Hello,

We mould small plastic parts for toy brands, and we now want a toy of our own. It is a battery toy car that turns into a robot and back by itself while it plays, with lights and music. It is for children of three and up, and we plan 200,000 a year.

It drives on hard indoor floors with no remote control. When it runs into a wall it has to find another way without help. We want at least 0.2 m/s. One full change, from car to robot and back, should take no more than 8 s, and it should stay at least 1 s in each form so that a child can see what it is. The doors should open with the change.

As a car it may be at most 250 mm long, 110 mm wide and 75 mm high. As a robot it should stand at least 125 mm above the floor. With its cells it may weigh 420 g.

It runs on 4.5 V from AA alkaline cells, 14.5 x 50.5 mm at most, which our packing line already handles. A parent changes them with a screwdriver. A cell put in the wrong way round must do no harm.

Children will hold the robot while it moves, fold it down by hand, push a door shut and pull on the head. None of this may break it, and it should carry on afterwards. The toy has to pass EN 71-1 and IEC 62115.

Two things about our works. We have no paint line and no two-colour press. Assembly is by hand at benches with electric screwdrivers, so every screw must be reachable in a straight line.

Please send us a proposal.

**Design reasoning**

The change sets the layout, so I start there. The robot has to come out of a car at most 75 mm high and still stand 125 mm tall.

**Finding the height**

The simplest change is to fold the bonnet up about the foot of the windscreen. That gives some 40 mm of panel on a hinge 45 mm up. Even with all the slack up to 250 mm put into the bonnet it ends near 110 mm, so it fails.

I put the hip under the roof instead, 59.5 mm above the floor. The robot lies face down under the bonnet and carries the windscreen and the front of the roof on its back. From the hip to the top of that panel is 82.6 mm, and a swing of 105° brings the top to 142 mm.

The bonnet's front panel rides on a cannon that rises 38.7 mm on two links, pulled up by the robot's forearms. The doors fall outward 55° about a hinge along the sill. I let the rear wing lift as well, since the same slide can reach it.

**One motor that never reverses**

Two driven wheels with a bumper switch would get the car off a wall, but they need a second motor, switches in the nose and a control for both. A turret does it mechanically. A spindle passes down into the turret and drives a short axle with two 18 mm wheels. When the wall stops the wheels, the spindle's torque swings the turret until the car can leave. No wire enters it.

The turret and the rear wheels carry the car. The front wheels are set 0.5 mm higher, so they don't fight the steering. Motor and cells lie between turret and rear axle, which keeps the weight on both.

The motor is a bought size 130. From 12,500 rpm at 6 V, I count on 6,800 rpm under load at the 4 V that the cells and fuses leave. The stages 9:40, 18:42 and 9:20 give 23:1, so 295 rpm on an 18 mm wheel, or 0.28 m/s.

The same motor works the change. A reversing drive with limit switches would back the car up at each change, so I use a crank that always turns one way. After the 9:40 stage a worm at 1:28 and a pair at 8:44 bring the total to 684:1. That is 9.9 rpm, or 6.0 s a cycle.

A plain slotted yoke would leave each end at once. I take an 11 mm crank, more than the 16.5 mm stroke needs, and cut the yoke's track into two scallops of the crank's own radius. The slide then rests for about 83° at each end, which is 1.4 s.

A U-shaped slide round the gearbox passes the stroke on:
- A rod turns the robot on a lever of 10.3 mm.
- Slanted tracks push the door hooks 11.1 mm sideways.
- A window in the tail swings the wing's 19.5 mm lever through 50°.

The robot, at an estimated 30 g and 41 mm from the hip, needs 12 mN m. The cannon adds 16 g x 9.81 x 38.7 mm / 1.83 rad = 3.3 mN m on average. At the shut end the rod's arm is 7 mm, so the slide needs little over 2 N before friction.

At the motor, 3 N on the 11 mm crank comes to 0.16 mN m with the worm at 30%. Rolling, at an assumed 5% of the car's weight, takes 0.18 N x 9 mm / 23 = 0.07 mN m more. I estimate the stall torque at 2.2 mN m, so the motor is not short.

**Hands in the works**

The worm locks, and in the scallops the yoke can't turn the crank at all. A hand that folds the resting robot down with 10 N at the head would therefore put 10 x 80 / 6 = 130 N on the rod. A slipping clutch alone doesn't cure that. I put a preloaded spring between yoke and slide, half in each, so that it gives either way. At 0.30 N/mm and 18.5 mm of preload it holds 5.5 N, nearly twice the 3 N that I allow for the lift. With the whole stroke taken up it pushes with about 10.5 N, and the rod sees little more. A door pushed shut drives the slide back through its slanted track, against the same spring.

A clutch on the crank still has to guard the gears, because a stalled motor could put some 450 mN m on the crank. I aim for a slip near 100 mN m.

For a pull on the head I take 5 N at 80 mm above the hip, or 0.4 N m. Two heels, 13.7 mm below the hip, meet blocks on the gearbox and share 29 N. The hip therefore stands on a hollow tower as wide as the gearbox, and the gearbox stands on three gusseted feet. But 5 N is little more than the toy's own weight. A child who holds the car down pulls harder, and heels, tower and feet have yet to be worked out for that.

**Pieces without paint**

At this volume every plastic piece is injection moulded. With no paint line, each colour is a piece of its own: black windows bonded into shallow recesses, a red chest plate on a blue torso, grey wheel faces in black wheels. With no two-colour press, the TPE drive tyres are moulded alone and stretched over their hubs.

- Shell, chassis, robot and gearbox are ABS, mostly with walls of 1.3 to 1.7 mm.
- Gears, slide, yoke, hooks and links are acetal, since they rub.
- Lenses are polycarbonate, and road wheels polypropylene.
- Shafts are 2 and 2.5 mm cold-heading steel wire, knurled where they are pressed in. They run in greased moulded holes, which is enough for a few newtons.

**Cells, lamps and leads**

Three AA cells lie behind the turret. Each plus contact sits behind two guards 6.2 mm apart, which pass a cell's 5.5 mm nub but not its flat end, so a reversed cell makes no contact. The door's M2.5 screw has a neck and stays in the door. It runs in a brass insert.

The supply has a 0.75 A resettable fuse, and the motor a 0.3 A one of its own. Leads end in keyed plugs on one board, whose fuses, sound chip and transistors aren't in the model yet. The cannon's pair climbs the front link and loops round its top pivot, so the swing doesn't stretch it.

**Closing it up**

The gear train is laid into the left gearbox half and the right half closes it. Slide, gearbox and yoke go onto the chassis from above, and the turret from below. The doors slide into open cradles, then the cannon and the robot are pinned on.

The body comes down after them, over the standing robot, and takes six screws from below. This has three consequences. The windscreen's corners stay on the body. The sills are separate pieces under the doors. Slots in the body's jambs shut the door pegs in. For service the same six screws free the body, and the lamp leads have slack to be unplugged while it is lifted.

**What holds and what doesn't yet**

- Closed size: met, at about 227 x 100 x 65.5 mm over nose and tail, mirrors and roof panel.
- Robot height: met, at 142 mm.
- Mass: 375 g estimated with cells, to be weighed.
- Speed: 0.28 m/s worked out, to be tested.
- Change: 6.0 s a cycle and 1.4 s in each form, at the assumed motor speed. The limits of 8 s and 1 s hold from 5,130 to about 9,400 rpm, to be timed on fresh and worn cells.
- Doors: met, they open 55° with the robot.
- Lights and music: seven lamps and a 28 mm speaker are in; the tunes and the flashing are firmware, to be tested.
- Escape from walls: to be tested, at slanting angles too.
- 4.5 V from AA cells, and a reversed cell: the guards stop a reversed cell 0.7 mm short of the plus contact, so that is met. The bay's height leaves a 14.5 mm cell only 0.05 mm, so the battery door's ribs must be lowered to allow for moulding tolerance.
- Rough handling, EN 71-1 and IEC 62115: to be tested.
- No paint or two-colour moulding, and straight access for screws: met.

Some weak spots stay open. A robot held through the whole stroke asks up to about 94 mN m of the crank, so some clutches will slip before the spring has given fully. That is noisy, and the wear on the clutch's teeth isn't known yet. The release spring has only a small margin against fatigue if it is worked over its full stroke, by my estimate 1.2. Clutch and spring both need an endurance run before release. The 8:44 pair has little tooth overlap, so I set it 0.1 mm closer to allow for give in its bearings, and it has to be run at the clutch's slip torque too. The turret's disc runs 1.5 mm above the floor, which rules out carpet. And well over a hundred parts are fitted by hand, which is the price of so many moving panels.

design.py (build123d, millimetres) builds the pieces and their assembly, and ends with product, the parts list, where each made piece names the folder of its shop programs. Its other words: bodies: what moves as one, the first standing still; joins: how the copies of a body hold; joints: a tree, each at 0 in the pose drawn; stops: copies that meet at the end of a range; loops: pins that close a linkage; couples: gears, screws, belts and cables; followers: pushed along until they touch; rolls: how it runs on the floor; springs: their two ends; cables: drawn only; order: each copy with the way it comes from, and how far; show: about six seconds of the product at work; along: threaded on before the wire is fixed; window: a spring in windows of both bodies; pushed: stays until it is moved on; yearly: how many are made in a year; spec: the ratings, loads, sizes and flows of such a product; lead: screwed in along its way; drives: what moves each axis. Part 1 of 4:

FILE: design.py
"""Pieces are drawn with x to the tail and the car's left at -y; HOME turns them into the product's frame."""
import functools
import math

from build123d import *


ADD, CUT, KEEP = Mode.ADD, Mode.SUBTRACT, Mode.INTERSECT
X, Y, Z = Vector(1, 0, 0), Vector(0, 1, 0), Vector(0, 0, 1)
SIDES = (-1, 1)

# ---- Moulding and fastening
WALL, THIN, GAP, GLUE = 1.5, 1.3, 0.5, 0.05  # shell wall, inner wall, shut line round moving panels, bond line
DRAFT, SLIGHT = 1, 0.6  # degrees, on walls and on ribs and core pins
COVE, ROOT = 0.75, 0.6  # radii of the inside corners between walls, and at the roots of ribs and bosses
PIN, PIN_PRESS, GEAR_PRESS, PIN_RUN = 2, 1.98, 1.95, 2.2  # knurled steel pins and shafts, and their moulded holes
SCREW, SCREW_L, PILOT, CLEAR, BOSS = 2.3, 6, 1.84, 2.6, 5  # small tapping screw and its holes
SEAT = SCREW_L - 2 * SCREW  # the most that it clamps, to leave two diameters of thread
BIG_SCREW, BIG_SCREW_L, BIG_PILOT, BIG_CLEAR, BIG_BOSS = 2.6, 8, 2.08, 3, 5.5  # body screw and its holes
FLANGE, PEG, PEG_RUN = 7, 4.4, 4.65  # washer head; the peg that it caps, and the eye that turns on it
LED_SMALL, LED_BIG, LED_LEGS = 3, 5, 2.54
POM, WIRE = "acetal (POM)", "cold-heading steel C10C"

# ---- Coachwork. Each row: x, height on the centre line, (y, z) of five character lines, and y at the sill
SILL_Z = 7
LINES = [
    (-120, 23.5, (9, 23), (19, 22), (29, 21), (37, 19), (43, 14), 45),
    (-106, 32.5, (11, 32), (22, 29.5), (32, 28.5), (39, 26), (45, 18), 46.5),
    (-92, 37.5, (13, 37), (25, 34.5), (36, 37.5), (44, 35.5), (47.5, 22), 48.5),
    (-80, 41, (15, 40.5), (28, 38), (39, 42), (46, 40.5), (48.5, 26), 49.5),
    (-67, 45, (19, 43.5), (31, 41.5), (40, 44.5), (46, 43), (48.5, 28), 49.5),
    (-53, 50.5, (26, 46), (34, 44), (40.5, 44.5), (46, 42.5), (48, 28), 49),
    (-36, 57.5, (28, 52), (36, 48.5), (40.5, 45), (44.5, 42), (46, 26), 48),
    (-21, 62.5, (27, 58), (35, 53.5), (40, 45.5), (44, 42.5), (45.5, 25), 47.8),
    (-6, 64.8, (26, 62), (34, 57), (40, 46), (44, 43), (45.5, 25), 47.8),
    (10, 65, (25, 62.5), (33.5, 57.5), (40, 46.5), (44, 43.5), (45.5, 25), 47.8),
    (28, 64.3, (21, 62), (32, 57), (40, 47), (44.5, 44), (46, 25), 48),
    (44, 62, (15, 60.5), (29, 56), (40, 49), (46, 45.5), (47.5, 26), 48.7),
    (60, 58.5, (11, 57.8), (27, 55), (40, 52), (46.5, 48.5), (48.5, 29), 49.5),
    (76, 55, (10, 54.7), (26, 54), (39, 53.5), (46, 50.5), (48.5, 30), 49.5),
    (94, 52.5, (10, 52.3), (25, 52.5), (37, 52.5), (44.5, 49.5), (48, 30), 49),
    (118, 47, (10, 46.8), (23, 47), (33, 46.5), (40, 44), (45, 28), 46.5),
]
SINK = ((0, 1.05), (0.2, 1.05), (0.45, 1.05), (0.55, 1.05), (0.9, 0.8), (1, 0.1), (1, 0))  # how far in and down each line moves for 1 of wall
BULGE = (0.02, 0.04, 0.06, 0.025, 0)  # crown of the panels between the lines, as a part of their width
# Nose and tail seen from above: z, the nose's point, its corner, where nose and tail run out at the flank, the tail's corner and its point
LIP_Z, NOSE_R, CORNER_R, TAIL_R = 26, 55, 8, 90
ENDS = [
    (2, -118.2, (-106.5, 37), -85, 95, (107, 42), 114.6),
    (22, -116.6, (-101.5, 37), -82, 94.6, (106.6, 42), 114.2),
    (LIP_Z, -119.5, (-103, 37), -81.6, 94.5, (106.5, 42), 114.1),
    (36, -115.5, (-98.5, 37), -79, 94.2, (106, 42), 113.5),
    (70, -108, (-84, 37), -68, 84, (93, 41), 104),
]
FRONT_X, REAR_X, WHEEL_R, ARCH_R, HALF_WIDTH = -67, 73, 19, 20.6, 50
FRONT_LIFT = 0.5  # the turret carries the nose
OPENING = [(-106.3, 0), (-106.3, 10.2), (-78, 13.9), (-66.8, 13.9), (-66.8, 24), (-58, 24.5), (-54.6, 29), (-50, 29.8), (7.9, 29.8), (7.9, 0)]
LEDGE = (-70, -64, 17, 23)  # x and y of the two ledges that the shut robot lies on
HOOD = [(-105.2, 0), (-105.2, 9.8), (-78.4, 13.3), (-82.2, 0)]
BACK = [(-81.4, 0), (-77.6, 13.3), (-66.1, 13.3), (-66.1, 23.4), (-57.7, 23.9), (-54.3, 28.6), (-49.9, 29.3), (-20, 29.3)]
WINDSCREEN = [(-68, 0, 30), (-62.5, 17, 15), (-50.6, 28), (-48.5, 29.4), (-20.5, 29.4), (-19.5, 20), (-21.5, 0, 60)]
CORNER_PANE = [(-50, 29.7), (-49.5, 31.5), (-39, 37.5), (-30, 36.2), (-27.5, 36.6), (-17.5, 32.3), (-20, 29.7)]  # the windscreen's corners stay on the body, so that it can be lowered over the robot
WIPERS = [((-64.5, -2), (-55, 7)), ((-58, 3), (-52.5, 21)), ((-56, -21), (-53, -9)), ((-50, -22), (-54.5, 4))]
ROOF_PANEL = [(-15, 0), (-15, 13), (-9, 17), (3, 16), (3, 0)]
REAR_ROOF = [(12, 0), (12, 15.5), (36, 11), (40, 0)]
GLASS = 1.3  # depth of the windscreen's recess
DECK = [(44, 0), (44, 14.5), (39, 17.5), (28, 29.5), (43.5, 40.5), (53, 40.5), (69.4, 36.3), (79.3, 25), (83.6, 15), (83.6, 0)]
WING = [(74.8, 0), (72.5, 8.5, 8), (57, 13), (40, 17.7), (29, 29.3, 1.5), (43.7, 39.9), (52.9, 39.9), (68.1, 35.5), (77.2, 24.6), (81.2, 12.3), (81.2, 0)]
REAR_WINDOW = [(44.3, 0), (44.3, 14.2), (56.5, 12.3), (71.6, 7.8, 8), (73.8, 0)]
WING_T, RECESS, WING_TIP_X = 2.8, 3.1, 45  # the wing's thickness and the depth of the deck under it; both are less ahead of WING_TIP_X
TAIL_LAMP, TAIL_LED, TAIL_LED_Z = [(97.8, 0), (97.8, 11), (104.8, 14), (104.8, 0)], (101.3, 5), 44.4
TAIL_SCREW = (92, 0, 44.6)  # holds the tail lens, and with it the wing's pin
HEADLAMP, HEADLAMP_LED = [(-104.5, 23), (-95, 29.5), (-87.5, 40.5), (-93.5, 40.8), (-98.5, 35.5)], (-95.5, 34, 27.8)
CREASES = [[(-108, 11.6), (-89, 20.2), (-62, 26.2), (-62, 28.4), (-89.5, 21.6)], [(-98, 20), (-81, 30.6), (-63, 36.6), (-63, 38.4), (-81.6, 32.2)],
           [(-109.5, 17), (-94.2, 27.7), (-85.4, 40.9), (-86.7, 41), (-94.9, 29.1)]]  # two ridges along each side of the bonnet, and the headlamp's brow
CREASE_H = 0.45
GRILLE = [(0, 21.2), (11.7, 21.2), (15.5, 19.3), (11.2, 16.3), (10.7, 12.2), (0, 12.2)]
INTAKE = [(14, 16), (22.5, 20.5), (39.5, 21), (36, 12), (18.5, 10.5)]
GRILLE_LEDS = [(-108.8, 0, 17.2), (-99.8, -28, 16), (-99.8, 28, 16)]
SCOOP = [(37, 45.5), (47, 47), (52.5, 40), (46, 24), (52, 8), (40, 8), (33.5, 23), (40, 41)]
TAIL_CUT, VALANCE = [(88, 0), (88, 10), (106, 24), (125, 24), (125, 0)], [(98, 36.6), (107.6, 33), (110.6, 18), (111.2, 0)]  # the tail's lower edge rises over the chassis
VENT = [(-45.5, 42), (-38.5, 41), (-34, 20), (-37, 8), (-44.5, 8), (-42, 22)]
BODY_SCREWS = [(-96, 19.5, 25.5), (-39.5, 37, 36), (98, 35.5, 41)]  # x, y, and the height where boss and tower meet
REAR_JAMB = ((33, 35), (37, 47), (9, 49))  # spans of x, y and z that hold its inside corner
BODY_COVES = [(((70, 86), (15, 42.5), (51.5, 53)), COVE), (((54, 84), (15, 40), (47, 51.3)), 0.5),
              (((-34, 33), (41, 41.5), (25, 40)), ROOT), (((-36, -34.5), (43.5, 46), (19, 40)), COVE)]  # the same, with a radius: under the deck, in it, in the doors' recesses and at the front jambs

# ---- Doors
DOOR_X0, DOOR_X1, DOOR_WALL, DOOR_SWING = -33, 32, 1.7, 55
DOOR_HINGE, DOOR_PEG, DOOR_ARM = (44, 15), 2.8, 12  # (y, z); the hook's pin stands DOOR_ARM from the hinge
CRADLE_Y, CRADLE_W, CRADLE_TOP = (38.6, 45.2), 2.6, 18.2  # the chassis's cradles of the doors' pegs
DOOR = [(DOOR_X0, 13.5), (DOOR_X0, 42.5), (-27, 47.5), (-16, 53, 30), (0, 56.6, 40), (17, 56.6, 30), (24, 54.5), (25.5, 46.5), (DOOR_X1, 43), (DOOR_X1, 13.5)]
SIDE_WINDOW = [(-19.5, 46.6), (-19.5, 49.5), (-12, 52.8, 20), (1, 55.3, 40), (16.5, 55.3, 20), (21.5, 53.6), (22.5, 47.4)]
WINDOW_GATE_Z, GATE_RELIEF = 48, 0.6  # the window is gated behind the mirror, where a notch in its recess takes the stub
DOOR_BLADE = [(-30, 14.2), (23, 23.5), (31.5, 20), (31.5, 14.2)]
DOOR_CREASES = [[(-31, 35.6), (-31, 37), (14, 37.9), (14, 36.9)], [(-30, 27.2), (-30, 28.6), (-10, 25.1), (-10, 24.1)]]
MIRROR = [(-26.5, 45), (-20.5, 44.6), (-20.2, 48.6), (-25, 48.4)]
FLANK = [(41.6, 0), (41, 41), (37.6, 43.6), (36, 46), (31.8, 53.5), (31.5, 70), (60, 70), (60, 0)]  # the recessed flank behind a door, (y, z)
PORT = (-20, 5.5, 39.5)  # its square window: from x, to x, top
HOOK_X, HOOK_W, HOOK_Z, HOOK_PEG, HOOK_PEG_Y = -13, 3, 23.5, 3, 30.5
SHOE_Y, SHOE_W, CHANNEL_Y = (25, 34), 5.4, (13.5, 35.7)  # the hook's shoe with the door open, and the channel that it runs in
HOOK_BAR, HOOK_END = 1.4, 2.2  # over and beyond the closed slot that the door's pin runs in
SILL_TOP, SILL_PEGS, SILL_PEG_Y, SILL_PEG = 12, (-22, 22), 43.4, 2.4

# ---- Robot, standing: outlines are (y, z) seen from the front, depths are x
HIP, SWING = (-1, 59.5), 105
TORSO_X, HEAD_X, BACK_FOOT = -4.4, -2, 50.2
ELBOW, WRIST, KNUCKLES = (-14.5, 87.2), (-29.9, 62), (-4.3, -2.5, -0.7)
CHEST = [(0, 112), (9, 112), (12, 115.5), (20, 115.5), (21.5, 112), (21.5, 97), (17, 93), (6, 93), (0, 95)]
ABDOMEN = [(0, 98), (17, 98), (15, 89), (10.5, 84), (8.5, 73), (0, 73)]
BELLY = [(0, 87), (10, 87), (9.5, 84), (5.5, 79.5), (6.5, 77), (3, 72.5), (0, 72.5)]
HIPS = [(0, 77), (8, 75), (14, 77), (21, 77), (23.5, 73), (21, 66.5), (12, 66), (0, 66.5)]
SHOULDER = [(19, 114.5), (26.5, 114.5), (28.6, 112.5), (28.6, 102), (19, 102)]
NECK = [(0, 112.4), (5.6, 113), (9.6, 117), (12.6, 117), (12.6, 111), (0, 111)]
COLLAR = [(11.5, 108), (12.5, 117.5), (19, 117), (19.5, 108)]
UPPER_ARM = [(18.5, 104), (26.5, 104), (26.8, 91), (25.3, 85), (18.5, 85)]
PECTORAL, PECTORAL_AT = [(*p, 2.8) for p in ((-8.2, -3.2), (-8.2, 4.2), (-5.2, 7.2), (4.8, 7.2), (8, 4.2), (8, -4.3), (5.2, -7.3), (-3.6, -7.3))], (11.7, 103)
CHEST_X, CHEST_PEG = -12, (11.7, 106.5)
HELMET = [(0, 141.5), (6, 139.8), (10.1, 135), (11, 127), (9.8, 119.5), (6, 114.2), (0, 113)]
EAR = [(9, 138.5), (13.3, 138.8), (13.3, 124), (12, 121), (9, 121)]
EYE = [(1.8, 128.3), (7.6, 129), (7.6, 126), (2.4, 125.1)]
BACK_SCREWS, HEAD_SCREW = [(-11, 99), (11, 99), (0, 82)], (0, 121)
LUG_Y, LUG_W, ELBOW_Y, WRIST_Y = 13.3, 2.5, 21, 14.6
LEVER_ANGLE, HEEL_X, HEEL_Z = 204, -5.8, (44.8, 46.8)  # where the hip rod's peg stands round the hip; the heels that stop the robot upright
PIN_HEAD, ELBOW_HEAD_Y, ELBOW_PIN, WRIST_HEAD_Y, WRIST_PIN = 3.6, 18.2, 6, 17.9, 10  # headed pins, pressed home to their holes' floors

# ---- Cannon, raised: outlines are (x, z)
LIFT = (19.3, 38.7)  # from the closed car to the raised cannon
BARREL_Z, MUZZLE_X, MUZZLE_L, MUZZLE_D, BARREL_D = 61.3, -85, 8.5, 17, 14
RECEIVER = [(-64, 55), (-64, 67.5), (-57, 67.5), (-54, 66), (-46, 66), (-43, 68.6), (-33.5, 68.6), (-33.5, 55)]
BARREL_X, RECEIVER_Y, CANNON_LED = MUZZLE_X + MUZZLE_L, 6.6, -71.5
VENTS = [((x, 57.8), (x + 0.72 * rise, 57.8 + rise)) for x, rise in ((-58.6, 5), (-55.7, 5), (-52.8, 5), (-49.9, 5), (-47, 2.1))]
MUZZLE_RIBS = (-6.2, -2.3, 2.3, 6.2)
RAIL, RAIL_Y = [(-81, 50.5), (-79.5, 53.2), (-73, 53.3), (-64.3, 54.2), (-63.7, 56.3), (-25, 57), (-24, 55), (-35, 53.5), (-37, 50.5), (-70, 48), (-78, 48)], (7.6, 10.6)
TUBE, TUBE_D, TUBE_Y = (-39.5, 63.6), 10.5, 19
CANNON_SCREWS, HOOD_PEGS, HOOD_PEG = ((-60, 63.3), (-48.2, 60.6)), ((-71.2, 67.3), (-65.4, 67.3)), 2.2
KEEL_X, KEEL_Z, KEEL_W, MOUNT_Y, MOUNT_TOP = (-73.4, -63.2), 64.7, 2.8, 3.4, 69.6  # the hood's keel, and the mount that grips it
LEAD_EXIT = ((-65.2, 58), (-67.4, 54.4))  # the slot that pinches the lamp's leads
FRONT_TOP, REAR_TOP, FRONT_LINK, REAR_LINK = (-73, 50.7), (-37.5, 66), 46, 39  # link pivots on the cannon, and link lengths
LINK_W, LINK_Y, TRUNNION, EAR_Y = 4.2, (5, 7.3), 2.4, (1.8, 5)
LINK_WEB, LINK_CLIPS = (6, 34), (10, 30)  # along the front link; the leads loop past the web's end

# ---- Wing
WING_HINGE, WING_SWING, WING_LUG_Y, WING_LUG_W = (86, 48.3), 50, 9.4, 3.4
KNOB, KNOB_NECK, KNOB_PLAY = 8, 2.4, 0.25  # the round end of the wing's lever
KNOB_ROOM_W, KNOB_ROOM_Z = 5.4, (26.3, 33)  # the upright window in the slide's tail that it stands in
PIN_STOP_Y = 11.5  # the stops at the ends of the wing's pin

# ---- Gearing: module 0.5, one motor for the turret and the crank
MODULE, PRESSURE, BACKLASH = 0.5, math.radians(20), 0.14
PINION_T, CROWN_T, CROWN_PINION_T, SPINDLE_T, AXLE_T, WHEEL_T, WHEEL_PINION_T, CRANK_T = 9, 40, 18, 42, 20, 28, 8, 44
SHIFT, PINION_L, WORM_D, WORM_Z = 0.4, 4, 6, (41.5, 47.6)
WHEEL_PINION_SHIFT, CLOSER = 0.5, 0.1  # the last mesh stands closer by what its bearings give under load
CROWN_TOOTH = {CROWN_T: ((-0.3, 1.05, 0.3, 1.15), (1.1, 1.5, 0.3, 1.05)), AXLE_T: ((-0.2, 1, 0.35, 1.15), (0.95, 1.55, 0.3, 1.05))}  # at each end: from the pitch circle, foot, tip, height
CROWN_DROP = 3.1  # from the pinion's axis to the foot of the crown's teeth
SPINDLE_X, MOTOR_Z, WORM_WHEEL_Z, CRANK_RISE = -10, 34, 44.9, 6
CROWN_X = SPINDLE_X + MODULE * (CROWN_PINION_T + SPINDLE_T) / 2
MOTOR_X = CROWN_X + MODULE * CROWN_T / 2 + 7.5
WORM_WHEEL = (CROWN_X + (WORM_D + MODULE * WHEEL_T) / 2, WORM_WHEEL_Z)
CRANK_R, CRANK_D, KEY_ROOT, KEY_W, JOURNAL, HUB = 11, 6, 4.5, 1.5, 8, 8.2
CRANK_WEB, CRANK_ANGLE, STROKE, TRACK_PLAY = 2, 139, 16.5, 0.2  # at CRANK_ANGLE the robot has just come up
OVERRUN = 0.4  # the yoke goes so much further at each end, and takes up the play of the pins
CRANK_GEAR_Y, CLUTCH_D, CLUTCH_TEETH, CLUTCH_H, CLUTCH_RAMP, SPRING_Y, SPRING_L = (11.4, 14.6), 12, 6, 0.7, 25, -1.6, 9
SPRING_WIRE, SPRING_D, SPRING_FREE, SPRING_COILS = 0.8, 8, 16.5, 5
YOKE_X, YOKE_Y, PRONG = 9.8, (-16, -18.7), 5.2
RELEASE_AT, RELEASE_WIRE, RELEASE_D, RELEASE_L, RELEASE_FREE, RELEASE_COILS = (11.4, -23.4), 0.7, 8, 38, 56.5, 21  # gives way from 5.5 N, and takes the whole stroke at 10.6 N
RELEASE_WALL = 1.1  # round the spring's room
ROD_Y, ROD_W, ROD_DEPTH, ROD_KNEE, ROD_FOOT = -18.9, 2.5, 5.6, (10, -7.4), (54.5, 42)  # the hip rod's inner face, its knee along and across it, and its peg on the slide
SPIGOT, HIP_TUBE, WHEEL_PEG, WHEEL_JOURNAL, WHEEL_W = 6, 5, 3, 2.4, 2.5
SPINDLE_Z, CROWN_SHAFT_Z, GEAR_Z, BEARING_Z = (12.6, 28.6), (22.4, 47.4), 24.3, (39.4, 41.4)
BOX_Y, BOX_BULGE, BOX_Z = 13, 16.3, 22.2
BOX_BEND = THIN + COVE  # the outside radius of its corners
TOWER = [(-9.5, 40), (-9.5, 47.2, BOX_BEND), (-5.1, 49.4, COVE), (-5.1, 56.2), (-3.2, 60.2), (1.3, 59), (-0.8, 49.1, COVE)]  # carries the hip over the gearbox's whole width
BOX = [(-22.9, BOX_Z, BOX_BEND), (-22.9, 28.6, BOX_BEND), (-8.1, 28.6, COVE), (-8.1, 34), *TOWER, (6.5, 49.1, COVE), (10.5, 54, BOX_BEND), (16.5, 54.5), (21.8, 59.7, 5), (33.6, 59.7, 6), (41, 52.4, 6), (41, 43, COVE),
       (49, 43, BOX_BEND), (49, 25, BOX_BEND), (12, 25, COVE), (12, BOX_Z, BOX_BEND)]
BOX_SCREWS, BOX_FEET, FOOT_Z = [(-26, 25.3), (-3, 43.5), (44.8, 46.8)], [(4, -17.4), (4, 17.4), (44, 17.4)], 31.2
BOX_VENTS, BOX_VENT_Z = (24.5, 30, 32.7, 35.4), (28, 31.6)  # slots beside the motor
NEST, NEST_L = 3.8, 0.6  # the spigot round each gearbox screw
SLIDE_Z, SLIDE_T, SLIDE_GUIDES = 28.8, 2, [(12, -32), (12, 32), (58, -32)]
LEG_Y, LEG_END, SLIDE_LUG_Y = (26.3, 36.4), 63, (-14.4, -17.8)
CHEEK_Y, CHEEK_L, CHEEK_PLAY = (15.3, SHOE_Y[1] + 0.1), 3.5, 0.2  # the cheeks on each hook's channel, which take the door's push and pull off the slide's leg

FLOOR_Z, WELL_R, WELL_Z, CHASSIS_Y, WHEEL_WELL_Y = SILL_Z + WALL, 21, 20.7, 45.6, 36.6
TURRET_D, DISC_Z, DISC_T, DRIVE_R, DRIVE_HUB, TYRE_BORE, DRIVE_Y, DRIVE_W = 40, 1.5, 1.2, 9, 13.6, 13.2, 6.3, 4
FRAME_X, FRAME_Y, FRAME_Z, FRAME_WALL, TURRET_PINION_Z = 10, 6, 18.2, 1.1, SPINDLE_Z[0]
FRAME = [(u * FRAME_X, v * FRAME_Y, FRAME_WALL + COVE) for u, v in ((-1, -1), (1, -1), (1, 1), (-1, 1))]
CLIP_W, CLIP_T, CLIP_TAPER, BARB, BARB_ROOM, AXLE_GEAR_T = 6.4, 1.1, 3, 0.6, 0.25, 1.4  # the barbs click in with BARB_ROOM to spare over the frame
AXLE, AXLE_PRESS, FACE_PRESS, AXLE_RUN, AXLE_END, AXLE_GRIP, STUB_Y = 2.5, 2.44, 2.47, 2.75, 48, 10, 27.8
TYRE_Y, TYRE_W, RIM_R, RIM_T, GATE_FLAT, WEB_DEPTH, SPOKES, TREADS = 37.5, 12, 14.5, 2.6, 0.55, 4.6, 5, 30
BAY_X, BAY_Y, BAY_Z, CELL_PITCH, CELL_Z = (14, 69.4), 22.2, 23.2, 14.6, 15.8  # three IEC LR6 (AA) cells, 14.5 x 50.5 at most
CELL_D, CELL_L = 14.3, 50.3
LID_T, LID_TABS, LID_SCREW, LID_HOOK_Y, LID_TOE, LID_RIB_Z = 1.4, (20, 42, 65.5), (41.5, 27), -27.6, 1.8, 11.5
CAPTIVE, CAPTIVE_PITCH, CAPTIVE_L, CAPTIVE_THREAD, CAPTIVE_NECK, COLLAR_HOLE = 2.5, 0.45, 8, 3.4, 1.9, 2.2  # the battery door's necked M2.5 screw, and the hole that its thread can't fall back through
NUT_D, NUT_H, NUT_Z, NUT_BOSS = 3.5, 3, 10.2, 8.6  # a knurled brass M2.5 insert nut, heat-set from inside down to a shoulder
STRIP, CONTACT_W, CONTACT_Z, CONTACT_BACK, TONGUE_R = 0.25, 12, (7.2, 23), 0.65, 1
TONGUES, MINUS_FREE = {"+": (3.6, 2.4, 6.8), "-": (5.2, 8.4, 3)}, 20  # width, length and height of the root; the long tongue is bent MINUS_FREE degrees further than it sits
PLUS_REACH, GUARD, GUARD_GAP = 1.5, 2.2, 6.2  # from the end wall: a plus tongue lies behind two guards that pass a cell's nub (5.5 x 1) but not its flat end
BAY_POLES = {1: "-+-", -1: "+-+"}  # at the bay's front and rear
TOOTH, TOOTH_AT = 0.3, 11.5  # the barb on each edge of a contact
SPEAKER_AT, SPEAKER_Z, SWITCH_AT = (93.5, 14), 9.5, (98, -7)
BOARD, BOARD_Z, BOARD_T, BOARD_SCREWS = (78, 106, -28, 30.5), 17.5, 1.2, [(82, -7), (81.5, 27)]
LEAD_CLIP, LEAD_RUN = (-56, -24.6), (26.1, 12.4)  # a slotted rib on the floor; (y, z) of the leads beside the bay
INLINE_AT, INLINE, FENCE = (-80, -25), (15, 7.4, 5.2), (-92, -70, -14.6, 24)  # the front lamps' plug, and the wall that keeps their spare lead from the cannon
BOARD_HOLE, SWITCH_HOLE = 2.7, 1.6
SOCKETS = {"battery": (88, -22, "XH"), "front lamps": (99, -22, "PH"), "speaker": (89, 17, "PH"), "motor": (89, 8, "EH"), "cannon lamp": (100, 23, "ZH"), "tail lamp": (101, 8, "ZH")}  # x, y and JST series

# ---- Bought units
MOTOR_D, MOTOR_FLATS, MOTOR_L, MOTOR_BOSS, MOTOR_SHAFT, MOTOR_TAB = 20.1, 15.1, 25, 6.1, 9, 6.6  # size 130
SPEAKER_D, SPEAKER_H, SPEAKER_RIM, SPEAKER_GASKET = 28, 5, 2, 0.6
HIP_PIN, WING_PIN_L, FOOT_PIN, EAR_PIN, DOOR_PIN_L = 32, 22, 14, 10, 8  # lengths of the hinge pins
LEAD = 0.8  # 28 AWG
JST = {"XH": (2.5, 7.4, (-3.4, 2.35), 7, 9.8), "EH": (2.5, 7.5, (-2.2, 1.6), 6, 8.1), "PH": (2, 5.9, (-2.8, 1.7), 6, 7.5), "ZH": (1.5, 4.5, (-2.2, 1.3), 4.5, 5.6)}  # two-way headers: pitch, width, sides from the pins, height bare and plugged
CONNECTORS = {"XH": "Battery connector", "EH": "Motor connector", "PH": "Connector", "ZH": "Lamp connector"}
SWITCH_L, SWITCH_W, SWITCH_H, SWITCH_TRAVEL, SWITCH_PITCH = 12.7, 6.9, 8, 4, 4.7


# ---- Features that the pieces are built from
def top(z):
    """Sketch plane seen from above: (x, y); it grows upward."""
    return Plane.XY.offset(z)


def side(y):
    """Sketch plane seen from the car's left: (x, z); it grows toward -y."""
    return Plane.XZ.offset(-y)


def front(x):
    """Sketch plane across the car: (y, z); it grows toward the tail."""
    return Plane.YZ.offset(x)


def rect(u0, u1, v0, v1):
    return [(u0, v0), (u1, v0), (u1, v1), (u0, v1)]


def rounded(points, radius):
    return [(*p[:2], radius) for p in points]


def flipped(points, axis=1):
    return [(p[0], -p[1], *p[2:]) if axis else (-p[0], *p[1:]) for p in points]


def both(points, axis=1):
    """A whole outline from its half; axis names the coordinate that changes sign."""
    return list(points) + flipped([p for p in points if p[axis]], axis)[::-1]


def polar(centre, radius, angle):
    return centre[0] + radius * math.cos(math.radians(angle)), centre[1] + radius * math.sin(math.radians(angle))


def turned(point, centre, angle):
    u, v = point[0] - centre[0], point[1] - centre[1]
    return polar(centre, math.hypot(u, v), math.degrees(math.atan2(v, u)) + angle)


def grown(points, by):
    """The outline moved outward. A third number is a corner's radius."""
    turn = math.copysign(1, sum(a[0] * b[1] - b[0] * a[1] for a, b in zip(points, points[1:] + points[:1])))
    out = []
    for a, p, b in zip(points[-1:] + points[:-1], points, points[1:] + points[:1]):
        u, v = (Vector(p[:2]) - Vector(a[:2])).normalized(), (Vector(b[:2]) - Vector(p[:2])).normalized()
        moved = Vector(p[:2]) + (u + v).cross(Z) * (turn * by / (1 + u.dot(v)))
        out.append((moved.X, moved.Y, *(max(r + by * math.copysign(1, turn * u.cross(v).Z), 0.05) for r in p[2:])))
    return out


def contour(plane, points):
    """A closed wire of lines, with an arc at each corner that has a radius."""
    bends = []
    for a, p, b in zip(points[-1:] + points[:-1], points, points[1:] + points[:1]):
        at, r = Vector(p[:2]), p[2] if len(p) > 2 else 0
        u, v = (Vector(a[:2]) - at).normalized(), (Vector(b[:2]) - at).normalized()
        half = math.radians(u.get_angle(v)) / 2
        bends.append([at + u * (r / math.tan(half)), at + (u + v).normalized() * (r / math.sin(half) - r), at + v * (r / math.tan(half))] if r else [at])
    edges = []
    for here, after in zip(bends, bends[1:] + bends[:1]):
        edges += [Edge.make_three_point_arc(*here)] if len(here) > 1 else []
        edges += [Edge.make_line(here[-1], after[0])] if (here[-1] - after[0]).length > 1e-5 else []
    return plane * Wire(edges)


def tiers(plane, *levels):
    """A solid through outlines at several heights over the plane: (height, outline), ..."""
    return Solid.make_loft([contour(plane.offset(h), points) for h, points in levels], ruled=True)


def prism(plane, points, height, draft=0):
    """An outline extruded from the plane; it narrows by the draft as it goes."""
    if not draft:
        return Solid.extrude(Face(contour(plane, points)), plane.z_dir * height)
    return tiers(plane, (0, points), (height, grown(points, -abs(height) * math.tan(math.radians(draft)))))


def rod(at, way, d, length, draft=0):
    """A round bar from a point along a direction; it narrows by the draft as it goes."""
    plane = Plane(at, z_dir=way)
    return Solid.make_cone(d / 2, d / 2 - length * math.tan(math.radians(draft)), length, plane) if draft else Solid.make_cylinder(d / 2, length, plane)


def pad(plane, points, height, draft=DRAFT):
    add(prism(plane, points, height, draft))


def pocket(plane, points, depth, draft=DRAFT):
    add(prism(plane, points, depth, draft), mode=CUT)


def boss(at, way, d, length, draft=DRAFT):
    add(rod(at, way, d, length, draft))


def bore(at, way, d, depth, draft=0):
    add(rod(at, way, d, depth, draft), mode=CUT)


def pilot(at, way, d, depth):
    """The room of a pilot hole for a tapping screw."""
    return rod(Vector(at) - Vector(way) * 0.1, way, d, depth + 0.1, SLIGHT)


def hollow(at, way, d, depth):
    add(pilot(at, way, d, depth), mode=CUT)


def press_room(at, way, depth):
    """The hole that a knurled pin is pressed into, from its mouth, and its lead-in."""
    mouth = Vector(at) - Vector(way) * 0.2
    return [rod(mouth, way, PIN_PRESS, depth + 0.2), rod(mouth, way, PIN_PRESS + 0.8, 0.7, 35)]


def press_hole(at, way, depth):
    add(press_room(at, way, depth), mode=CUT)


def bevelled(plane, points, height, bevel, slope=1.0):
    """A drafted block whose far edge is bevelled."""
    straight = height - math.copysign(bevel * slope, height)
    lean = abs(straight) * math.tan(math.radians(DRAFT))
    return tiers(plane, (0, points), (straight, grown(points, -lean)), (height, grown(points, -lean - bevel)))


def corners(solid, way=-1, least=45, where=lambda edge: True):
    """Of the edges that are asked for, those where its faces meet in a sharp inside corner, or for way = 1 in an outside one."""
    met, found, asked = {}, ShapeList(), set(filter(where, solid.edges()))
    for face in solid.faces():
        for edge in filter(asked.__contains__, face.edges()):
            normal = face.normal_at(edge @ 0.5)
            if edge in met and normal.get_angle(met[edge]) > least and normal.cross(met[edge]).dot(edge % 0.5) * way > 0:
                found.append(edge)
            met[edge] = normal
    return found


def lying(edges, plane):
    """Those of the edges that lie in the plane."""
    return [e for e in edges if all(abs(plane.to_local_coords(e @ t).Z) < 0.01 for t in (0, 0.4, 1))]


def within(point, spans):
    """Whether the point or its mirror image lies in these spans of x, y and z."""
    return all(low <= c <= high for c, (low, high) in zip((point.X, abs(point.Y), point.Z), spans))


def touches(edge, solid):
    return all(solid.is_inside(edge @ t, 0.001) for t in (0.1, 0.5))


def eased(solid, plane, radius):
    """The solid with its edges in the plane rounded."""
    return solid.solid().fillet(radius, lying(solid.edges(), plane))


def rooted(solid, plane, radius=ROOT):
    """What stands above the plane of a rib or boss, with a fillet all round its root."""
    box = plane.to_local_coords(solid).bounding_box()
    floor = prism(plane, grown(rect(box.min.X, box.max.X, box.min.Y, box.max.Y), 3), min(box.min.Z, 0) - 1)
    joined = (floor + solid).solid()
    return joined.fillet(radius, lying(corners(joined), plane)) - floor


def slot(a, b, width):
    """The outline of a round-ended bar from a to b."""
    along = (Vector(b) - Vector(a)).normalized() * (width / 2)
    across = Z.cross(along)
    return [(p.X, p.Y, width / 2) for p in (Vector(a) - along - across, Vector(b) + along - across, Vector(b) + along + across, Vector(a) - along + across)]


def stroke(a, b, width):
    """The outline of a square-ended bar from a to b."""
    across = Z.cross(Vector(b) - Vector(a)).normalized() * (width / 2)
    return [(p.X, p.Y) for p in (Vector(a) - across, Vector(b) - across, Vector(b) + across, Vector(a) + across)]


def moved(points, du, dv):
    return [(p[0] + du, p[1] + dv, *p[2:]) for p in points]


def hand(points, s, axis=1):
    """The outline as it is for s = 1, mirrored for s = -1."""
    return list(points) if s > 0 else flipped(points, axis)


def at_y(point, y):
    """A point of the side view, at y."""
    return Vector(point[0], y, point[1])


def revolved(profile, axis=Axis.Z, plane=Plane.XZ):
    """A profile of (radius, height) points, turned about the axis."""
    return Solid.revolve(Face(contour(plane, profile)), 360, axis)


def turn(profile, axis=Axis.Z, plane=Plane.XZ, mode=ADD):
    add(revolved(profile, axis, plane), mode=mode)


def teeth(count, shift=0.0, thinned=BACKLASH / 2, deeper=0.0):
    """An involute gear's face, with one tooth on +x."""
    pitch = MODULE * count / 2
    base, root = pitch * math.cos(PRESSURE), pitch - MODULE * (1.25 - shift) - deeper
    tip = pitch + MODULE * (1 + min(shift, 0.3))
    involute = lambda r: math.tan(a := math.acos(min(base / r, 1))) - a
    half = lambda r: math.degrees((MODULE * (math.pi / 2 + 2 * shift * math.tan(PRESSURE)) - thinned) / (2 * pitch) + involute(pitch) - involute(r))
    low, edges = max(base, root), []
    for k in range(count):
        point = lambda r, s, step=0: polar((0, 0), r, 360 * (k + step) / count + s * half(r))
        edges += [Edge.make_three_point_arc(point(low, s), point((low + tip) / 2, s), point(tip, s)) for s in (-1, 1)]
        edges += [Edge.make_line(point(tip, -1), point(tip, 1)), Edge.make_line(point(root, 1), point(root, -1, 1))]
        edges += [Edge.make_line(point(root, s), point(low, s)) for s in (-1, 1) if low > root]
    return Face(Wire(edges))


def crown_teeth(count, z):
    """A crown gear's teeth for the 9-tooth pinion, standing on the plane z, with one tooth on +x."""
    pitch = MODULE * count / 2
    ends = [contour(front(pitch + out), [(-foot / 2, z - 0.1), (foot / 2, z - 0.1), (tip / 2, z + high), (-tip / 2, z + high)]) for out, foot, tip, high in CROWN_TOOTH[count]]
    tooth = Solid.make_loft(ends, ruled=True)
    return [tooth.rotate(Axis.Z, 360 * k / count) for k in range(count)]


def between(rows, x):
    """The row of sizes at x, on curves that pass through all rows and never overshoot them."""
    k = max(i for i, r in enumerate(rows[:-1]) if r[0] <= x or i == 0)
    rates = [[(v - u) / (b[0] - a[0]) for u, v in zip(a, b)] for a, b in zip(rows, rows[1:])]
    slopes = [rates[0], *([2 * p * q / (p + q) if p * q > 0 else 0 for p, q in zip(a, b)] for a, b in zip(rates, rates[1:])), rates[-1]]
    h = rows[k + 1][0] - rows[k][0]
    t = (x - rows[k][0]) / h
    return [(1 + 2 * t) * (1 - t) ** 2 * a + t * (1 - t) ** 2 * h * p + t * t * (3 - 2 * t) * b + t * t * (t - 1) * h * q for a, b, p, q in zip(rows[k], rows[k + 1], slopes[k], slopes[k + 1])]


@functools.cache
def skin(depth=0.0):
    """The coachwork as one solid, or all that lies deeper than depth under its surface."""
    rows = [(r[0], 0, r[1], *r[2], *r[3], *r[4], *r[5], *r[6], r[7], SILL_Z - 2 - depth) for r in LINES]
    sections, count = [], 22
    for k in range(count):
        x, *sizes = between(rows, rows[0][0] + (rows[-1][0] - rows[0][0]) * k / (count - 1))
        right = [Vector(x, y - depth * dy, z - depth * dz) for y, z, (dy, dz) in zip(sizes[::2], sizes[1::2], SINK)]
        panels = [(a, (a + b) / 2 + X.cross(b - a) * crown, b) for a, b, crown in zip(right[1:], right[2:], BULGE)]
        left = [[Vector(p.X, -p.Y, p.Z) for p in panel[::-1]] for panel in panels[::-1]]
        edges = [Edge.make_spline(list(panel), parameters=[0, 0.5, 1]) for panel in (*left, (left[-1][-1], right[0], right[1]), *panels)]
        sections.append(Wire([*edges, Edge.make_line(right[-1], left[0][0])]))
    return Solid.make_loft(sections)


@functools.cache
def ends(depth=0.0):
    """All that lies between nose and tail, deeper than depth; inside, the lip over the grille is left out."""
    rows = [r for r in ENDS if not depth or r[0] != LIP_Z]
    return tiers(top(0), *[(z, grown(both([(nose, 0, NOSE_R), (*corner, CORNER_R), (flank, 53), (haunch, 53), (*rear, CORNER_R), (tail, 0, TAIL_R)]), -depth)) for z, nose, corner, flank, haunch, rear, tail in rows])


def layer(outer, inner, within):
    """The part of a solid that lies between two depths under the coachwork's surface."""
    return (within & skin(outer)) - skin(inner)


def column(points, z=18):
    """All that stands over an outline seen from above."""
    return prism(top(z), points, 80 - z)


def skin_z(x, y):
    return max(p.Z for p, _ in skin().find_intersection_points(Axis((x, y, 0), Z)))


def raised(shape):
    """A solid of the closed car, swung up with the robot."""
    return shape.rotate(Axis(at_y(HIP, 0), Y), SWING)


def raised_outline(points):
    """An outline on the closed car seen from above, as it is seen from behind on the standing robot."""
    return [(p[1], turned((p[0], skin_z(*p[:2])), HIP, -SWING)[1], *p[2:]) for p in points]


# ---- The linkage, worked out from the sizes above
def pivot(top_point, length):
    """Where a link of that length is footed, so that it carries its point of the cannon through LIFT."""
    half = Vector(LIFT) / 2
    foot = Vector(top_point) - half + half.normalized().cross(Z) * math.sqrt(length**2 - half.length**2)
    return foot.X, foot.Y


FRONT_FOOT, REAR_FOOT = pivot(FRONT_TOP, FRONT_LINK), pivot(REAR_TOP, REAR_LINK)
CRANK = polar(WORM_WHEEL, MODULE * (WHEEL_PINION_T + CRANK_T) / 2 - CLOSER, CRANK_RISE)
SLIDE_TOP = SLIDE_Z + SLIDE_T
ENDS_OF_STROKE = [(Vector(HIP) - Vector(ROD_FOOT) - X * shut * STROKE, X.rotate(Axis.Z, LEVER_ANGLE + shut * SWING)) for shut in (0, 1)]  # from the rod's foot to the hip, and the lever's direction
LEVER = sum(s * span.length**2 for s, (span, _) in zip(SIDES, ENDS_OF_STROKE)) / sum(-2 * s * span.dot(way) for s, (span, way) in zip(SIDES, ENDS_OF_STROKE))  # so long that STROKE gives SWING
LEVER_PIN = polar(HIP, LEVER, LEVER_ANGLE)
ROD = math.dist(LEVER_PIN, ROD_FOOT)
DOOR_PIN_SHUT, DOOR_PIN = (polar(DOOR_HINGE, DOOR_ARM, 90 + s * DOOR_SWING / 2) for s in (1, -1))
HOOK_STROKE = DOOR_PIN[0] - DOOR_PIN_SHUT[0]
WING_LEVER = STROKE / 2 / math.sin(math.radians(WING_SWING / 2))  # it swings as far ahead of plumb as behind
KNOB_AT, KNOB_SHUT = (polar(WING_HINGE, WING_LEVER, 270 + s * WING_SWING / 2) for s in SIDES)
CROWN_Z = MOTOR_Z - CROWN_DROP
CRADLES = (DOOR_X0 - 0.6 - CRADLE_W / 2, DOOR_X1 + 0.6 + CRADLE_W / 2)
DOOR_MID, DOOR_RECESS = (DOOR_X0 + DOOR_X1) / 2, grown([(DOOR_X0, 2), *moved(DOOR[1:-1], 0, 0.4), (DOOR_X1, 2)], GAP - 0.1)  # the door's top edge rises as it swings out


# ---- Coachwork
def door_recess(s, wall=0.0):
    """The room that a door lies in. With a wall."""
    flank = prism(front(DOOR_X0 - 5), hand(grown(FLANK, wall), s, 0), DOOR_X1 - DOOR_X0 + 10)
    outline = grown(DOOR_RECESS, wall)
    if wall:
        return flank & prism(top(1), rect(outline[0][0] + 0.15, outline[-1][0] - 0.15, -58, 58), 68, -SLIGHT)
    return flank & prism(side(s * 31), outline, -s * 25, -SLIGHT)


def deck(wall=0.0):
    """The rooms that the wing and its tips lie in. With a wall."""
    room = column(grown(both(DECK), wall), 38)
    return [room - skin(RECESS - WING_T + WALL + 0.66 * wall), (room & column(rect(WING_TIP_X - 1.5 - wall, 100, -50, 50))) - skin(RECESS + wall)]


@functools.cache
def cabin(wall=WALL):
    """The room inside the body."""
    with BuildPart() as room:
        add(skin(wall))
        add(ends(wall), mode=KEEP)
        for step in deck(wall):
            add(step, mode=CUT)
        add([door_recess(s, wall) for s in SIDES], mode=CUT)
    return room.part


def arch(x, by=0.0):
    r = ARCH_R + by
    return [(x - r - 0.4, 0), (x + r + 0.4, 0), (x + r - 0.4, WHEEL_R + r, r - 0.5), (x - r + 0.4, WHEEL_R + r, r - 0.5)]


def wing_slot(s):
    return rect(WING_HINGE[0] - 13, WING_HINGE[0] + 5, s * WING_LUG_Y - WING_LUG_W / 2 - 0.4, s * WING_LUG_Y + WING_LUG_W / 2 + 0.4)


def door_notch(x, s, by=0.0):
    """The slot in a jamb that comes down over a cradle, and shuts the door's peg in."""
    outline = [(CRADLE_Y[0] - 1, 1), (DOOR_HINGE[0] + DOOR_PEG / 2 + 0.3, 1), (DOOR_HINGE[0] + DOOR_PEG / 2 + 0.05, CRADLE_TOP + 0.2), (CRADLE_Y[0] - 0.8, CRADLE_TOP + 0.2)]
    return prism(front(x - CRADLE_W / 2 - 0.3), hand(grown(outline, by), s, 0), CRADLE_W + 0.6)


def ledge(s):
    """It hangs from the bonnet, and reaches into the opening under the robot's back."""
    block = prism(top(39.5), hand(rect(*LEDGE), s), 8, -DRAFT)
    return (block & skin(0.7)) - (column(both(OPENING)) - skin(WALL + GLUE))


def make_body():
    with BuildPart() as body:
        add(skin())
        add(ends(), mode=KEEP)
        add([tiers(side(s * 45), (0, arch(x, 3.8)), (-s * (HALF_WIDTH - 45), arch(x, 1))) for s in SIDES for x in (FRONT_X, REAR_X)])  # flares
        add([tiers(side(s * y), (0, fairing), (-s * (rise - y), grown(fairing, -1.9))) & skin(-1.3) for s in SIDES for fairing, y, rise in ((SCOOP, 40, 49.2), (VENT, 42, 48.7))])
        add(layer(-0.4, 1, column(both(REAR_ROOF))))
        add([column(hand(ridge, s), 27) & skin(-CREASE_H) for s in SIDES for ridge in CREASES])
        room = cabin().solid()
        add(room.fillet(COVE, corners(room, 1, where=lambda e: within(e @ 0.5, REAR_JAMB))), mode=CUT)
        add([prism(top(SILL_Z), rect(-130, 130, -60, 60), -10), prism(side(60), TAIL_CUT, 120)], mode=CUT)
        for step in deck():
            add(step, mode=CUT)
        add([prism(top(18), both(OPENING), 52), rod(at_y(HIP, -OPENING[-2][1]), Y, 2 * (HIP[1] - BACK_FOOT) + 2.2, 2 * OPENING[-2][1])], mode=CUT)  # the roof's tail swings down in the round
        add([door_recess(s) for s in SIDES], mode=CUT)
        add([*[prism(side(s * 35), [(PORT[0] - 0.5, 1), (PORT[1] + 0.5, 1), (PORT[1], PORT[2]), (PORT[0], PORT[2])], -s * 10) for s in SIDES],
             *[prism(side(s * 41), arch(x, -0.05), -s * 12, -SLIGHT) for s in SIDES for x in (FRONT_X, REAR_X)], *[door_notch(x, s) for s in SIDES for x in CRADLES]], mode=CUT)
        add([ledge(s) for s in SIDES])
        add([cut for s in SIDES for cut in (prism(top(24), hand(HEADLAMP, s), 22), column(hand(CORNER_PANE, s), 40) - skin(0.6), prism(front(-96), hand(grown(INTAKE, -0.9), s, 0), -24, -4), prism(top(44), wing_slot(s), 15))], mode=CUT)
        screws = [(x, s * y, z) for s in SIDES for x, y, z in BODY_SCREWS]
        saddles = [prism(top(WING_HINGE[1] - PIN / 2 - 0.1), moved(rect(-2.8, 2.8, -0.8, 0.8), WING_HINGE[0], s * (WING_LUG_Y - 3)), 8, -DRAFT) for s in SIDES]  # of the wing's pin
        stop = prism(top(WING_HINGE[1] - PIN), rect(WING_HINGE[0] - 2.5, WING_HINGE[0] + 2.5, -PIN_STOP_Y - 1.3, -PIN_STOP_Y - 0.2), 8, -DRAFT)  # at the pin's left end
        add([post & skin(0.7) for post in (*[rod(at, Z, BIG_BOSS, 16, -DRAFT) for at in screws], *saddles, stop, rod(TAIL_SCREW, Z, BOSS, 12, -DRAFT))])
        sills = prism(top(1), rect(DOOR_X0 - 4, DOOR_X1 + 4, -CHASSIS_Y - 0.3, CHASSIS_Y + 0.3), FLOOR_Z + THIN + 0.2 - 1)  # the inner flanks close over the sills
        add([*[pilot(at, Z, BIG_PILOT, BIG_SCREW_L - 0.8) for at in screws], pilot(TAIL_SCREW, Z, PILOT, SCREW_L - 0.5), prism(side(WING_LUG_Y), slot(WING_HINGE, (WING_HINGE[0], 40), PIN_RUN), 2 * WING_LUG_Y),
             sills, prism(front(-108), both(GRILLE, 0), -12, -4), prism(top(44), both(TAIL_LAMP), 15)], mode=CUT)
        for spans, radius in BODY_COVES:
            fillet(corners(body.part, where=lambda e: within(e @ 0.5, spans)), radius)
        root = lambda p: any(BOSS / 2 < math.dist((x, y), (p.X, abs(p.Y))) < BIG_BOSS / 2 + 0.35 for x, y, _ in (*BODY_SCREWS[::2], TAIL_SCREW))  # the middle pair stands on a crease, and is left sharp
        fillet(corners(body.part, least=20, where=lambda e: all(root(e @ t) for t in (0, 0.5, 1))), ROOT)
    return body.part


def door_skin(s):
    return prism(side(s * 32.1), DOOR, -s * 21)


def door(s):
    """A door as it stands shut; s = -1 is the left one."""
    y, z = DOOR_HINGE
    with BuildPart() as panel:
        add(door_skin(s) & skin())
        add(tiers(side(s * 45), (0, DOOR_BLADE), (-s * 2.8, grown(DOOR_BLADE, -1.3))))
        add([prism(side(s * 40), ridge, -s * 12) & skin(-CREASE_H) for ridge in DOOR_CREASES])
        relief = moved([(0, -0.8), (-GATE_RELIEF, -0.7), (-GATE_RELIEF, 0.7), (0, 0.8)], SIDE_WINDOW[0][0], WINDOW_GATE_Z)
        add(prism(side(s * 29), [SIDE_WINDOW[0], *relief, *SIDE_WINDOW[1:]], -s * 24) - skin(0.7), mode=CUT)
        add(bevelled(side(s * 36), MIRROR, -s * (HALF_WIDTH - 36), 0.7))
        add(skin(DOOR_WALL), mode=CUT)
        for x, way in ((DOOR_X0, -1), (DOOR_X1, 1)):  # hinge pegs
            pad(front(x), hand([(y - DOOR_PEG / 2 - 0.1, z - 1.45, 1.3), (y + 2, z - 1.45), (y + 2, z + 2.2), (y - DOOR_PEG / 2 - 0.1, z + 1.5, 1.3)], s, 0), -way * 2.8, 0)
            boss((x, s * y, z), X * way, DOOR_PEG, 3, 0)
        for way in SIDES:  # the lugs that the hook works between
            (u, v), x = DOOR_PIN_SHUT, HOOK_X + way * (HOOK_W / 2 + 1.4)
            lug = prism(front(x - 2), hand([(45, v - 4.5), (u - 2.4, v - 2.3, 2), (u - 2.4, v + 2.3, 2), (44.6, v + 4.5)], s, 0), 4)
            add(lug & prism(side(s * 46), rect(x - 1.1, x + 1.1, 15, 35), s * 12, DRAFT))
        press_hole((HOOK_X - DOOR_PIN_L / 2 + 0.15, s * DOOR_PIN_SHUT[0], DOOR_PIN_SHUT[1]), X, DOOR_PIN_L + 1)
    return panel.part


def make_left_door():
    return door(-1)


def make_right_door():
    return door(1)


def side_window(s):
    with BuildPart() as pane:
        add(layer(-0.35, 0.7 - GLUE, prism(side(s * 29), grown(SIDE_WINDOW, -0.15), -s * 24)))
    return pane.part


def make_left_window():
    return side_window(-1)


def make_right_window():
    return side_window(1)


def corner_pane(s):
    with BuildPart() as pane:
        add(layer(-0.35, 0.6 - GLUE, column(hand(grown(CORNER_PANE, -0.15), s), 40)))
    return pane.part


def make_left_corner_pane():
    return corner_pane(-1)


def make_right_corner_pane():
    return corner_pane(1)


def make_sill():
    """A piece of its own, so that the body comes down between the hung doors"""
    length = DOOR_X1 - DOOR_X0
    section = [(39.6, FLOOR_Z), (CHASSIS_Y + 0.3, FLOOR_Z), (CHASSIS_Y + 0.4, SILL_Z), (47.6, SILL_Z), (47.9, FLOOR_Z + 0.6), (47.7, SILL_TOP), (47.3, SILL_TOP), (46.1, SILL_TOP - 1.3), (46, FLOOR_Z + THIN), (39.6, FLOOR_Z + THIN)]
    with BuildPart() as sill:
        pad(front(-length / 2), section, length, 0)
        with Locations(*[(x, SILL_PEG_Y, FLOOR_Z) for x in SILL_PEGS]):
            Cylinder((SILL_PEG - 0.06) / 2, 6, mode=CUT)
    return sill.part

def wing_web(s, thick=WING_LUG_W + 0.2):
    """The room of a hinge lug, which thins downward."""
    inner = WING_LUG_Y - WING_LUG_W / 2 - 0.1
    return prism(top(56), hand(rect(60, 115, inner, inner + thick), s), -30, SLIGHT)


def make_wing():
    """The rear wing as it lies shut."""
    x, z = WING_HINGE
    lug = [(x - 12.3, z + 5.6), (x - 12.3, z + 3.2), (x - 6.5, z - 3.8, 4), (x + 3.8, z - 3.8, 3.6), (x + 3.8, z + 3.6, 3.5), (x - 4.2, z + 3.6), (x - 5.2, z + 4.9)]
    with BuildPart() as wing:
        add(layer(0, WING_T, column(both(WING), 38)))
        add(column(rect(0, WING_TIP_X, -50, 50)) & skin(WALL), mode=CUT)
        bore(at_y(WING_HINGE, -25), Y, 13.6, 50)  # clears the deck's rear edge
        for s in SIDES:
            add(prism(side(15), lug, 30) & wing_web(s))
            add(layer(1, WING_T + 0.15, column(hand(stroke((75, 13), (46, 30), 1), s), 38)))  # bead
        lever = [turned((x + across, z - down), WING_HINGE, WING_SWING / 2) for across, down in both([(3.5, 0), (KNOB_NECK / 2, WING_LEVER)], 0)]
        arm = (prism(side(0), lever, 15) + rod(at_y(KNOB_SHUT, 0), -Y, KNOB, 15)).solid()
        add(arm.fillet(COVE, corners(arm)) & wing_web(-1))  # its knob finds the slide's window as the body comes down
        bore(at_y(WING_HINGE, -15), Y, PIN_RUN, 30)
    return wing.part


def make_rear_window():
    with BuildPart() as pane:
        add(layer(RECESS - THIN, RECESS - GLUE, column(both(REAR_WINDOW), 38)))
        for x, half in ((49, 12), (55, 11), (61, 9.5), (67, 8)):  # louvres
            add(layer(0.5, RECESS - 1, column(rect(x, x + 1.4, -half, half), 38)))
    return pane.part


def make_tail_lens():
    """The green lamp behind the wing; its tongue shuts the saddles of the wing's pin, and its ear keeps the pin in"""
    x, _, z = TAIL_SCREW
    with BuildPart() as lens:
        add(prism(top(z - THIN), grown(both(TAIL_LAMP), -0.02), 12, DRAFT) & skin(0.1))
        pad(top(z - THIN), rect(WING_HINGE[0] - 1.5, TAIL_LAMP[0][0] + 1, -7, 7), THIN, 0)
        pad(top(z), rect(WING_HINGE[0] - 1, WING_HINGE[0] + 1, -6.8, 6.8), WING_HINGE[1] - PIN_RUN / 2 - z, 0)
        hinge, lamp = WING_HINGE[0], TAIL_LAMP[0][0]
        pad(top(z - THIN), [(hinge + 5.5, 6), (hinge + 5.5, PIN_STOP_Y), (hinge - 0.8, PIN_STOP_Y), (hinge - 0.8, PIN_STOP_Y + 2), (hinge + 8, PIN_STOP_Y + 2), (lamp + 0.5, 10), (lamp + 0.5, 6)], THIN, 0)
        pad(top(z), rect(hinge - 0.7, hinge + 6, PIN_STOP_Y + 0.1, PIN_STOP_Y + 1.8), WING_HINGE[1] + PIN / 2 - z)
        add(prism(top(z - THIN - 0.1), grown(both(TAIL_LAMP), -THIN), 12, DRAFT) & skin(0.1 + THIN), mode=CUT)
        add(rod((*TAIL_LED, TAIL_LED_Z), Z, LED_SMALL + 2.2, 10, -DRAFT) & skin(0.7))
        led_bore((*TAIL_LED, TAIL_LED_Z), Z)
        bore((x, 0, z + 1), -Z, CLEAR, 4)
    return lens.part


def led_bore(at, way):
    """The seat that a 3 mm LED is glued into."""
    bore(Vector(at) - Vector(way), way, LED_SMALL + 2 * GLUE, 3.8)
    bore(Vector(at) + Vector(way) * 2.8, way, LED_SMALL + 2 * GLUE, 1.5, 2)


def headlamp(s):
    x, y, z = HEADLAMP_LED
    flange = column(hand(grown([*HEADLAMP[:3], (-93, 39), (-97.5, 34.5)], 0.9), s)) & column(rect(HEADLAMP[0][0] + 3, HEADLAMP[2][0] + 0.6, -50, 50))
    with BuildPart() as lens:
        add(layer(0.1, 3, column(hand(grown(HEADLAMP, -0.1), s))))
        add(layer(WALL + GLUE, 3, flange) & ends(WALL + 0.1))
        add(rod((x, s * y, z), Z, LED_SMALL + 2.2, 12, -DRAFT) & skin(WALL + 0.3))
        led_bore((x, s * y, z), Z)
    return lens.part


def make_left_headlamp():
    return headlamp(-1)


def make_right_headlamp():
    return headlamp(1)


def make_grille_lens():
    with BuildPart() as lens:
        pad(front(-95), both([(0, 21.9), (39.5, 21.9), (39.5, 15), (37, 10), (0, 10)], 0), -25, 0)
        add(ends(WALL + GLUE), mode=KEEP)
        add(ends(WALL + THIN), mode=CUT)
        for at in GRILLE_LEDS:
            add(rod(at, -X, LED_SMALL + 2.2, 9, -DRAFT) & ends(WALL + 0.6))
            turn(moved([(-1, 0), (-1, LED_SMALL / 2 + 1.05), (-5.3, LED_SMALL / 2 + 0.95, 2.2), (-5.3, 0)], at[0], at[2]), Axis(at, X), side(at[1]))  # a dome over each lamp
            led_bore(at, -X)
    return lens.part


def make_road_wheel():
    """Tyre, web and hub in one; z = 0 is its inner edge."""
    with BuildPart() as wheel:
        turn([(WHEEL_R - 1.6, 0), (WHEEL_R, 0), (WHEEL_R - 0.12, TYRE_W - 0.5, 1.8), (RIM_R + 0.05, TYRE_W), (RIM_R, TYRE_W - RIM_T), (RIM_R - 1, TYRE_W - RIM_T), (RIM_R - 1.1, TYRE_W - WEB_DEPTH),
              (AXLE_PRESS / 2, TYRE_W - WEB_DEPTH), (AXLE_PRESS / 2, -0.3), (AXLE_PRESS / 2 + 0.3, -0.6), (2.8, -0.6), (2.9, TYRE_W - 6), (RIM_R + 0.3, TYRE_W - 6), (RIM_R + 1.3, TYRE_W - 1.8), (WHEEL_R - 1.75, TYRE_W - 2)])
        notch = prism(Plane.XZ.offset(-0.5), [(WHEEL_R - 0.5, TYRE_W - 3), (WHEEL_R + 1, TYRE_W - 3), (WHEEL_R + 1, TYRE_W + 1), (WHEEL_R - 2.6, TYRE_W + 1), (WHEEL_R - 0.9, TYRE_W - 1.2)], 1)
        add([notch.rotate(Axis.Z, 360 * k / TREADS) for k in range(TREADS)], mode=CUT)
    return wheel.part


def make_wheel_face():
    with BuildPart() as face:
        with BuildSketch():
            Circle(RIM_R - 0.2)
            Circle(RIM_R - 1.7, mode=CUT)
            Circle(3.9)
            with PolarLocations(0, SPOKES, start_angle=90):
                Polygon(*stroke((0, 0), (8, 0), 1.9), align=None)
                for s in SIDES:
                    Polygon(*stroke((7.2, s * 0.2), polar((0, 0), RIM_R - 0.9, s * 17), 1.3), align=None)
        extrude(amount=RIM_T)
        turn([(RIM_R, RIM_T - 0.6), (RIM_R, RIM_T), (RIM_R - 0.6, RIM_T)], mode=CUT)
        pocket(top(0), rect(RIM_R - GATE_FLAT, RIM_R, -5, 5), RIM_T, 0)  # a flat keeps the gate's stub off the tyre
        boss((0, 0, RIM_T), Z, 4.4, 0.4, 30)
        boss((0, 0, 0), -Z, 5.6, WEB_DEPTH - RIM_T - 0.1)  # pressed on the axle's end
        bore((0, 0, RIM_T - 1), -Z, FACE_PRESS, WEB_DEPTH)
        bore((0, 0, RIM_T - WEB_DEPTH), Z, FACE_PRESS + 0.6, 0.5, 35)
    return face.part


# ---- Robot and cannon, as they stand raised
BACK_SEATS = [*[(TORSO_X, at) for at in BACK_SCREWS], (HEAD_X, HEAD_SCREW)]
BACK_RIBS = [(HEAD_X, both([(0, 141), (9.5, 137.5), (11, 127), (9.5, 119), (0, 119)], 0), 0.4),
             (TORSO_X, both([(0, 112), (9, 112), (12, 115), (20, 115), (21, 97), (15, 89), (10, 84), (8.5, 69), (0, 69)], 0), ROOT)]  # the back halves of head and trunk: face, outline and root radius


def back_outline():
    half = raised_outline(BACK)
    return both([*half, (BACK[-1][1], BACK_FOOT)], 0)
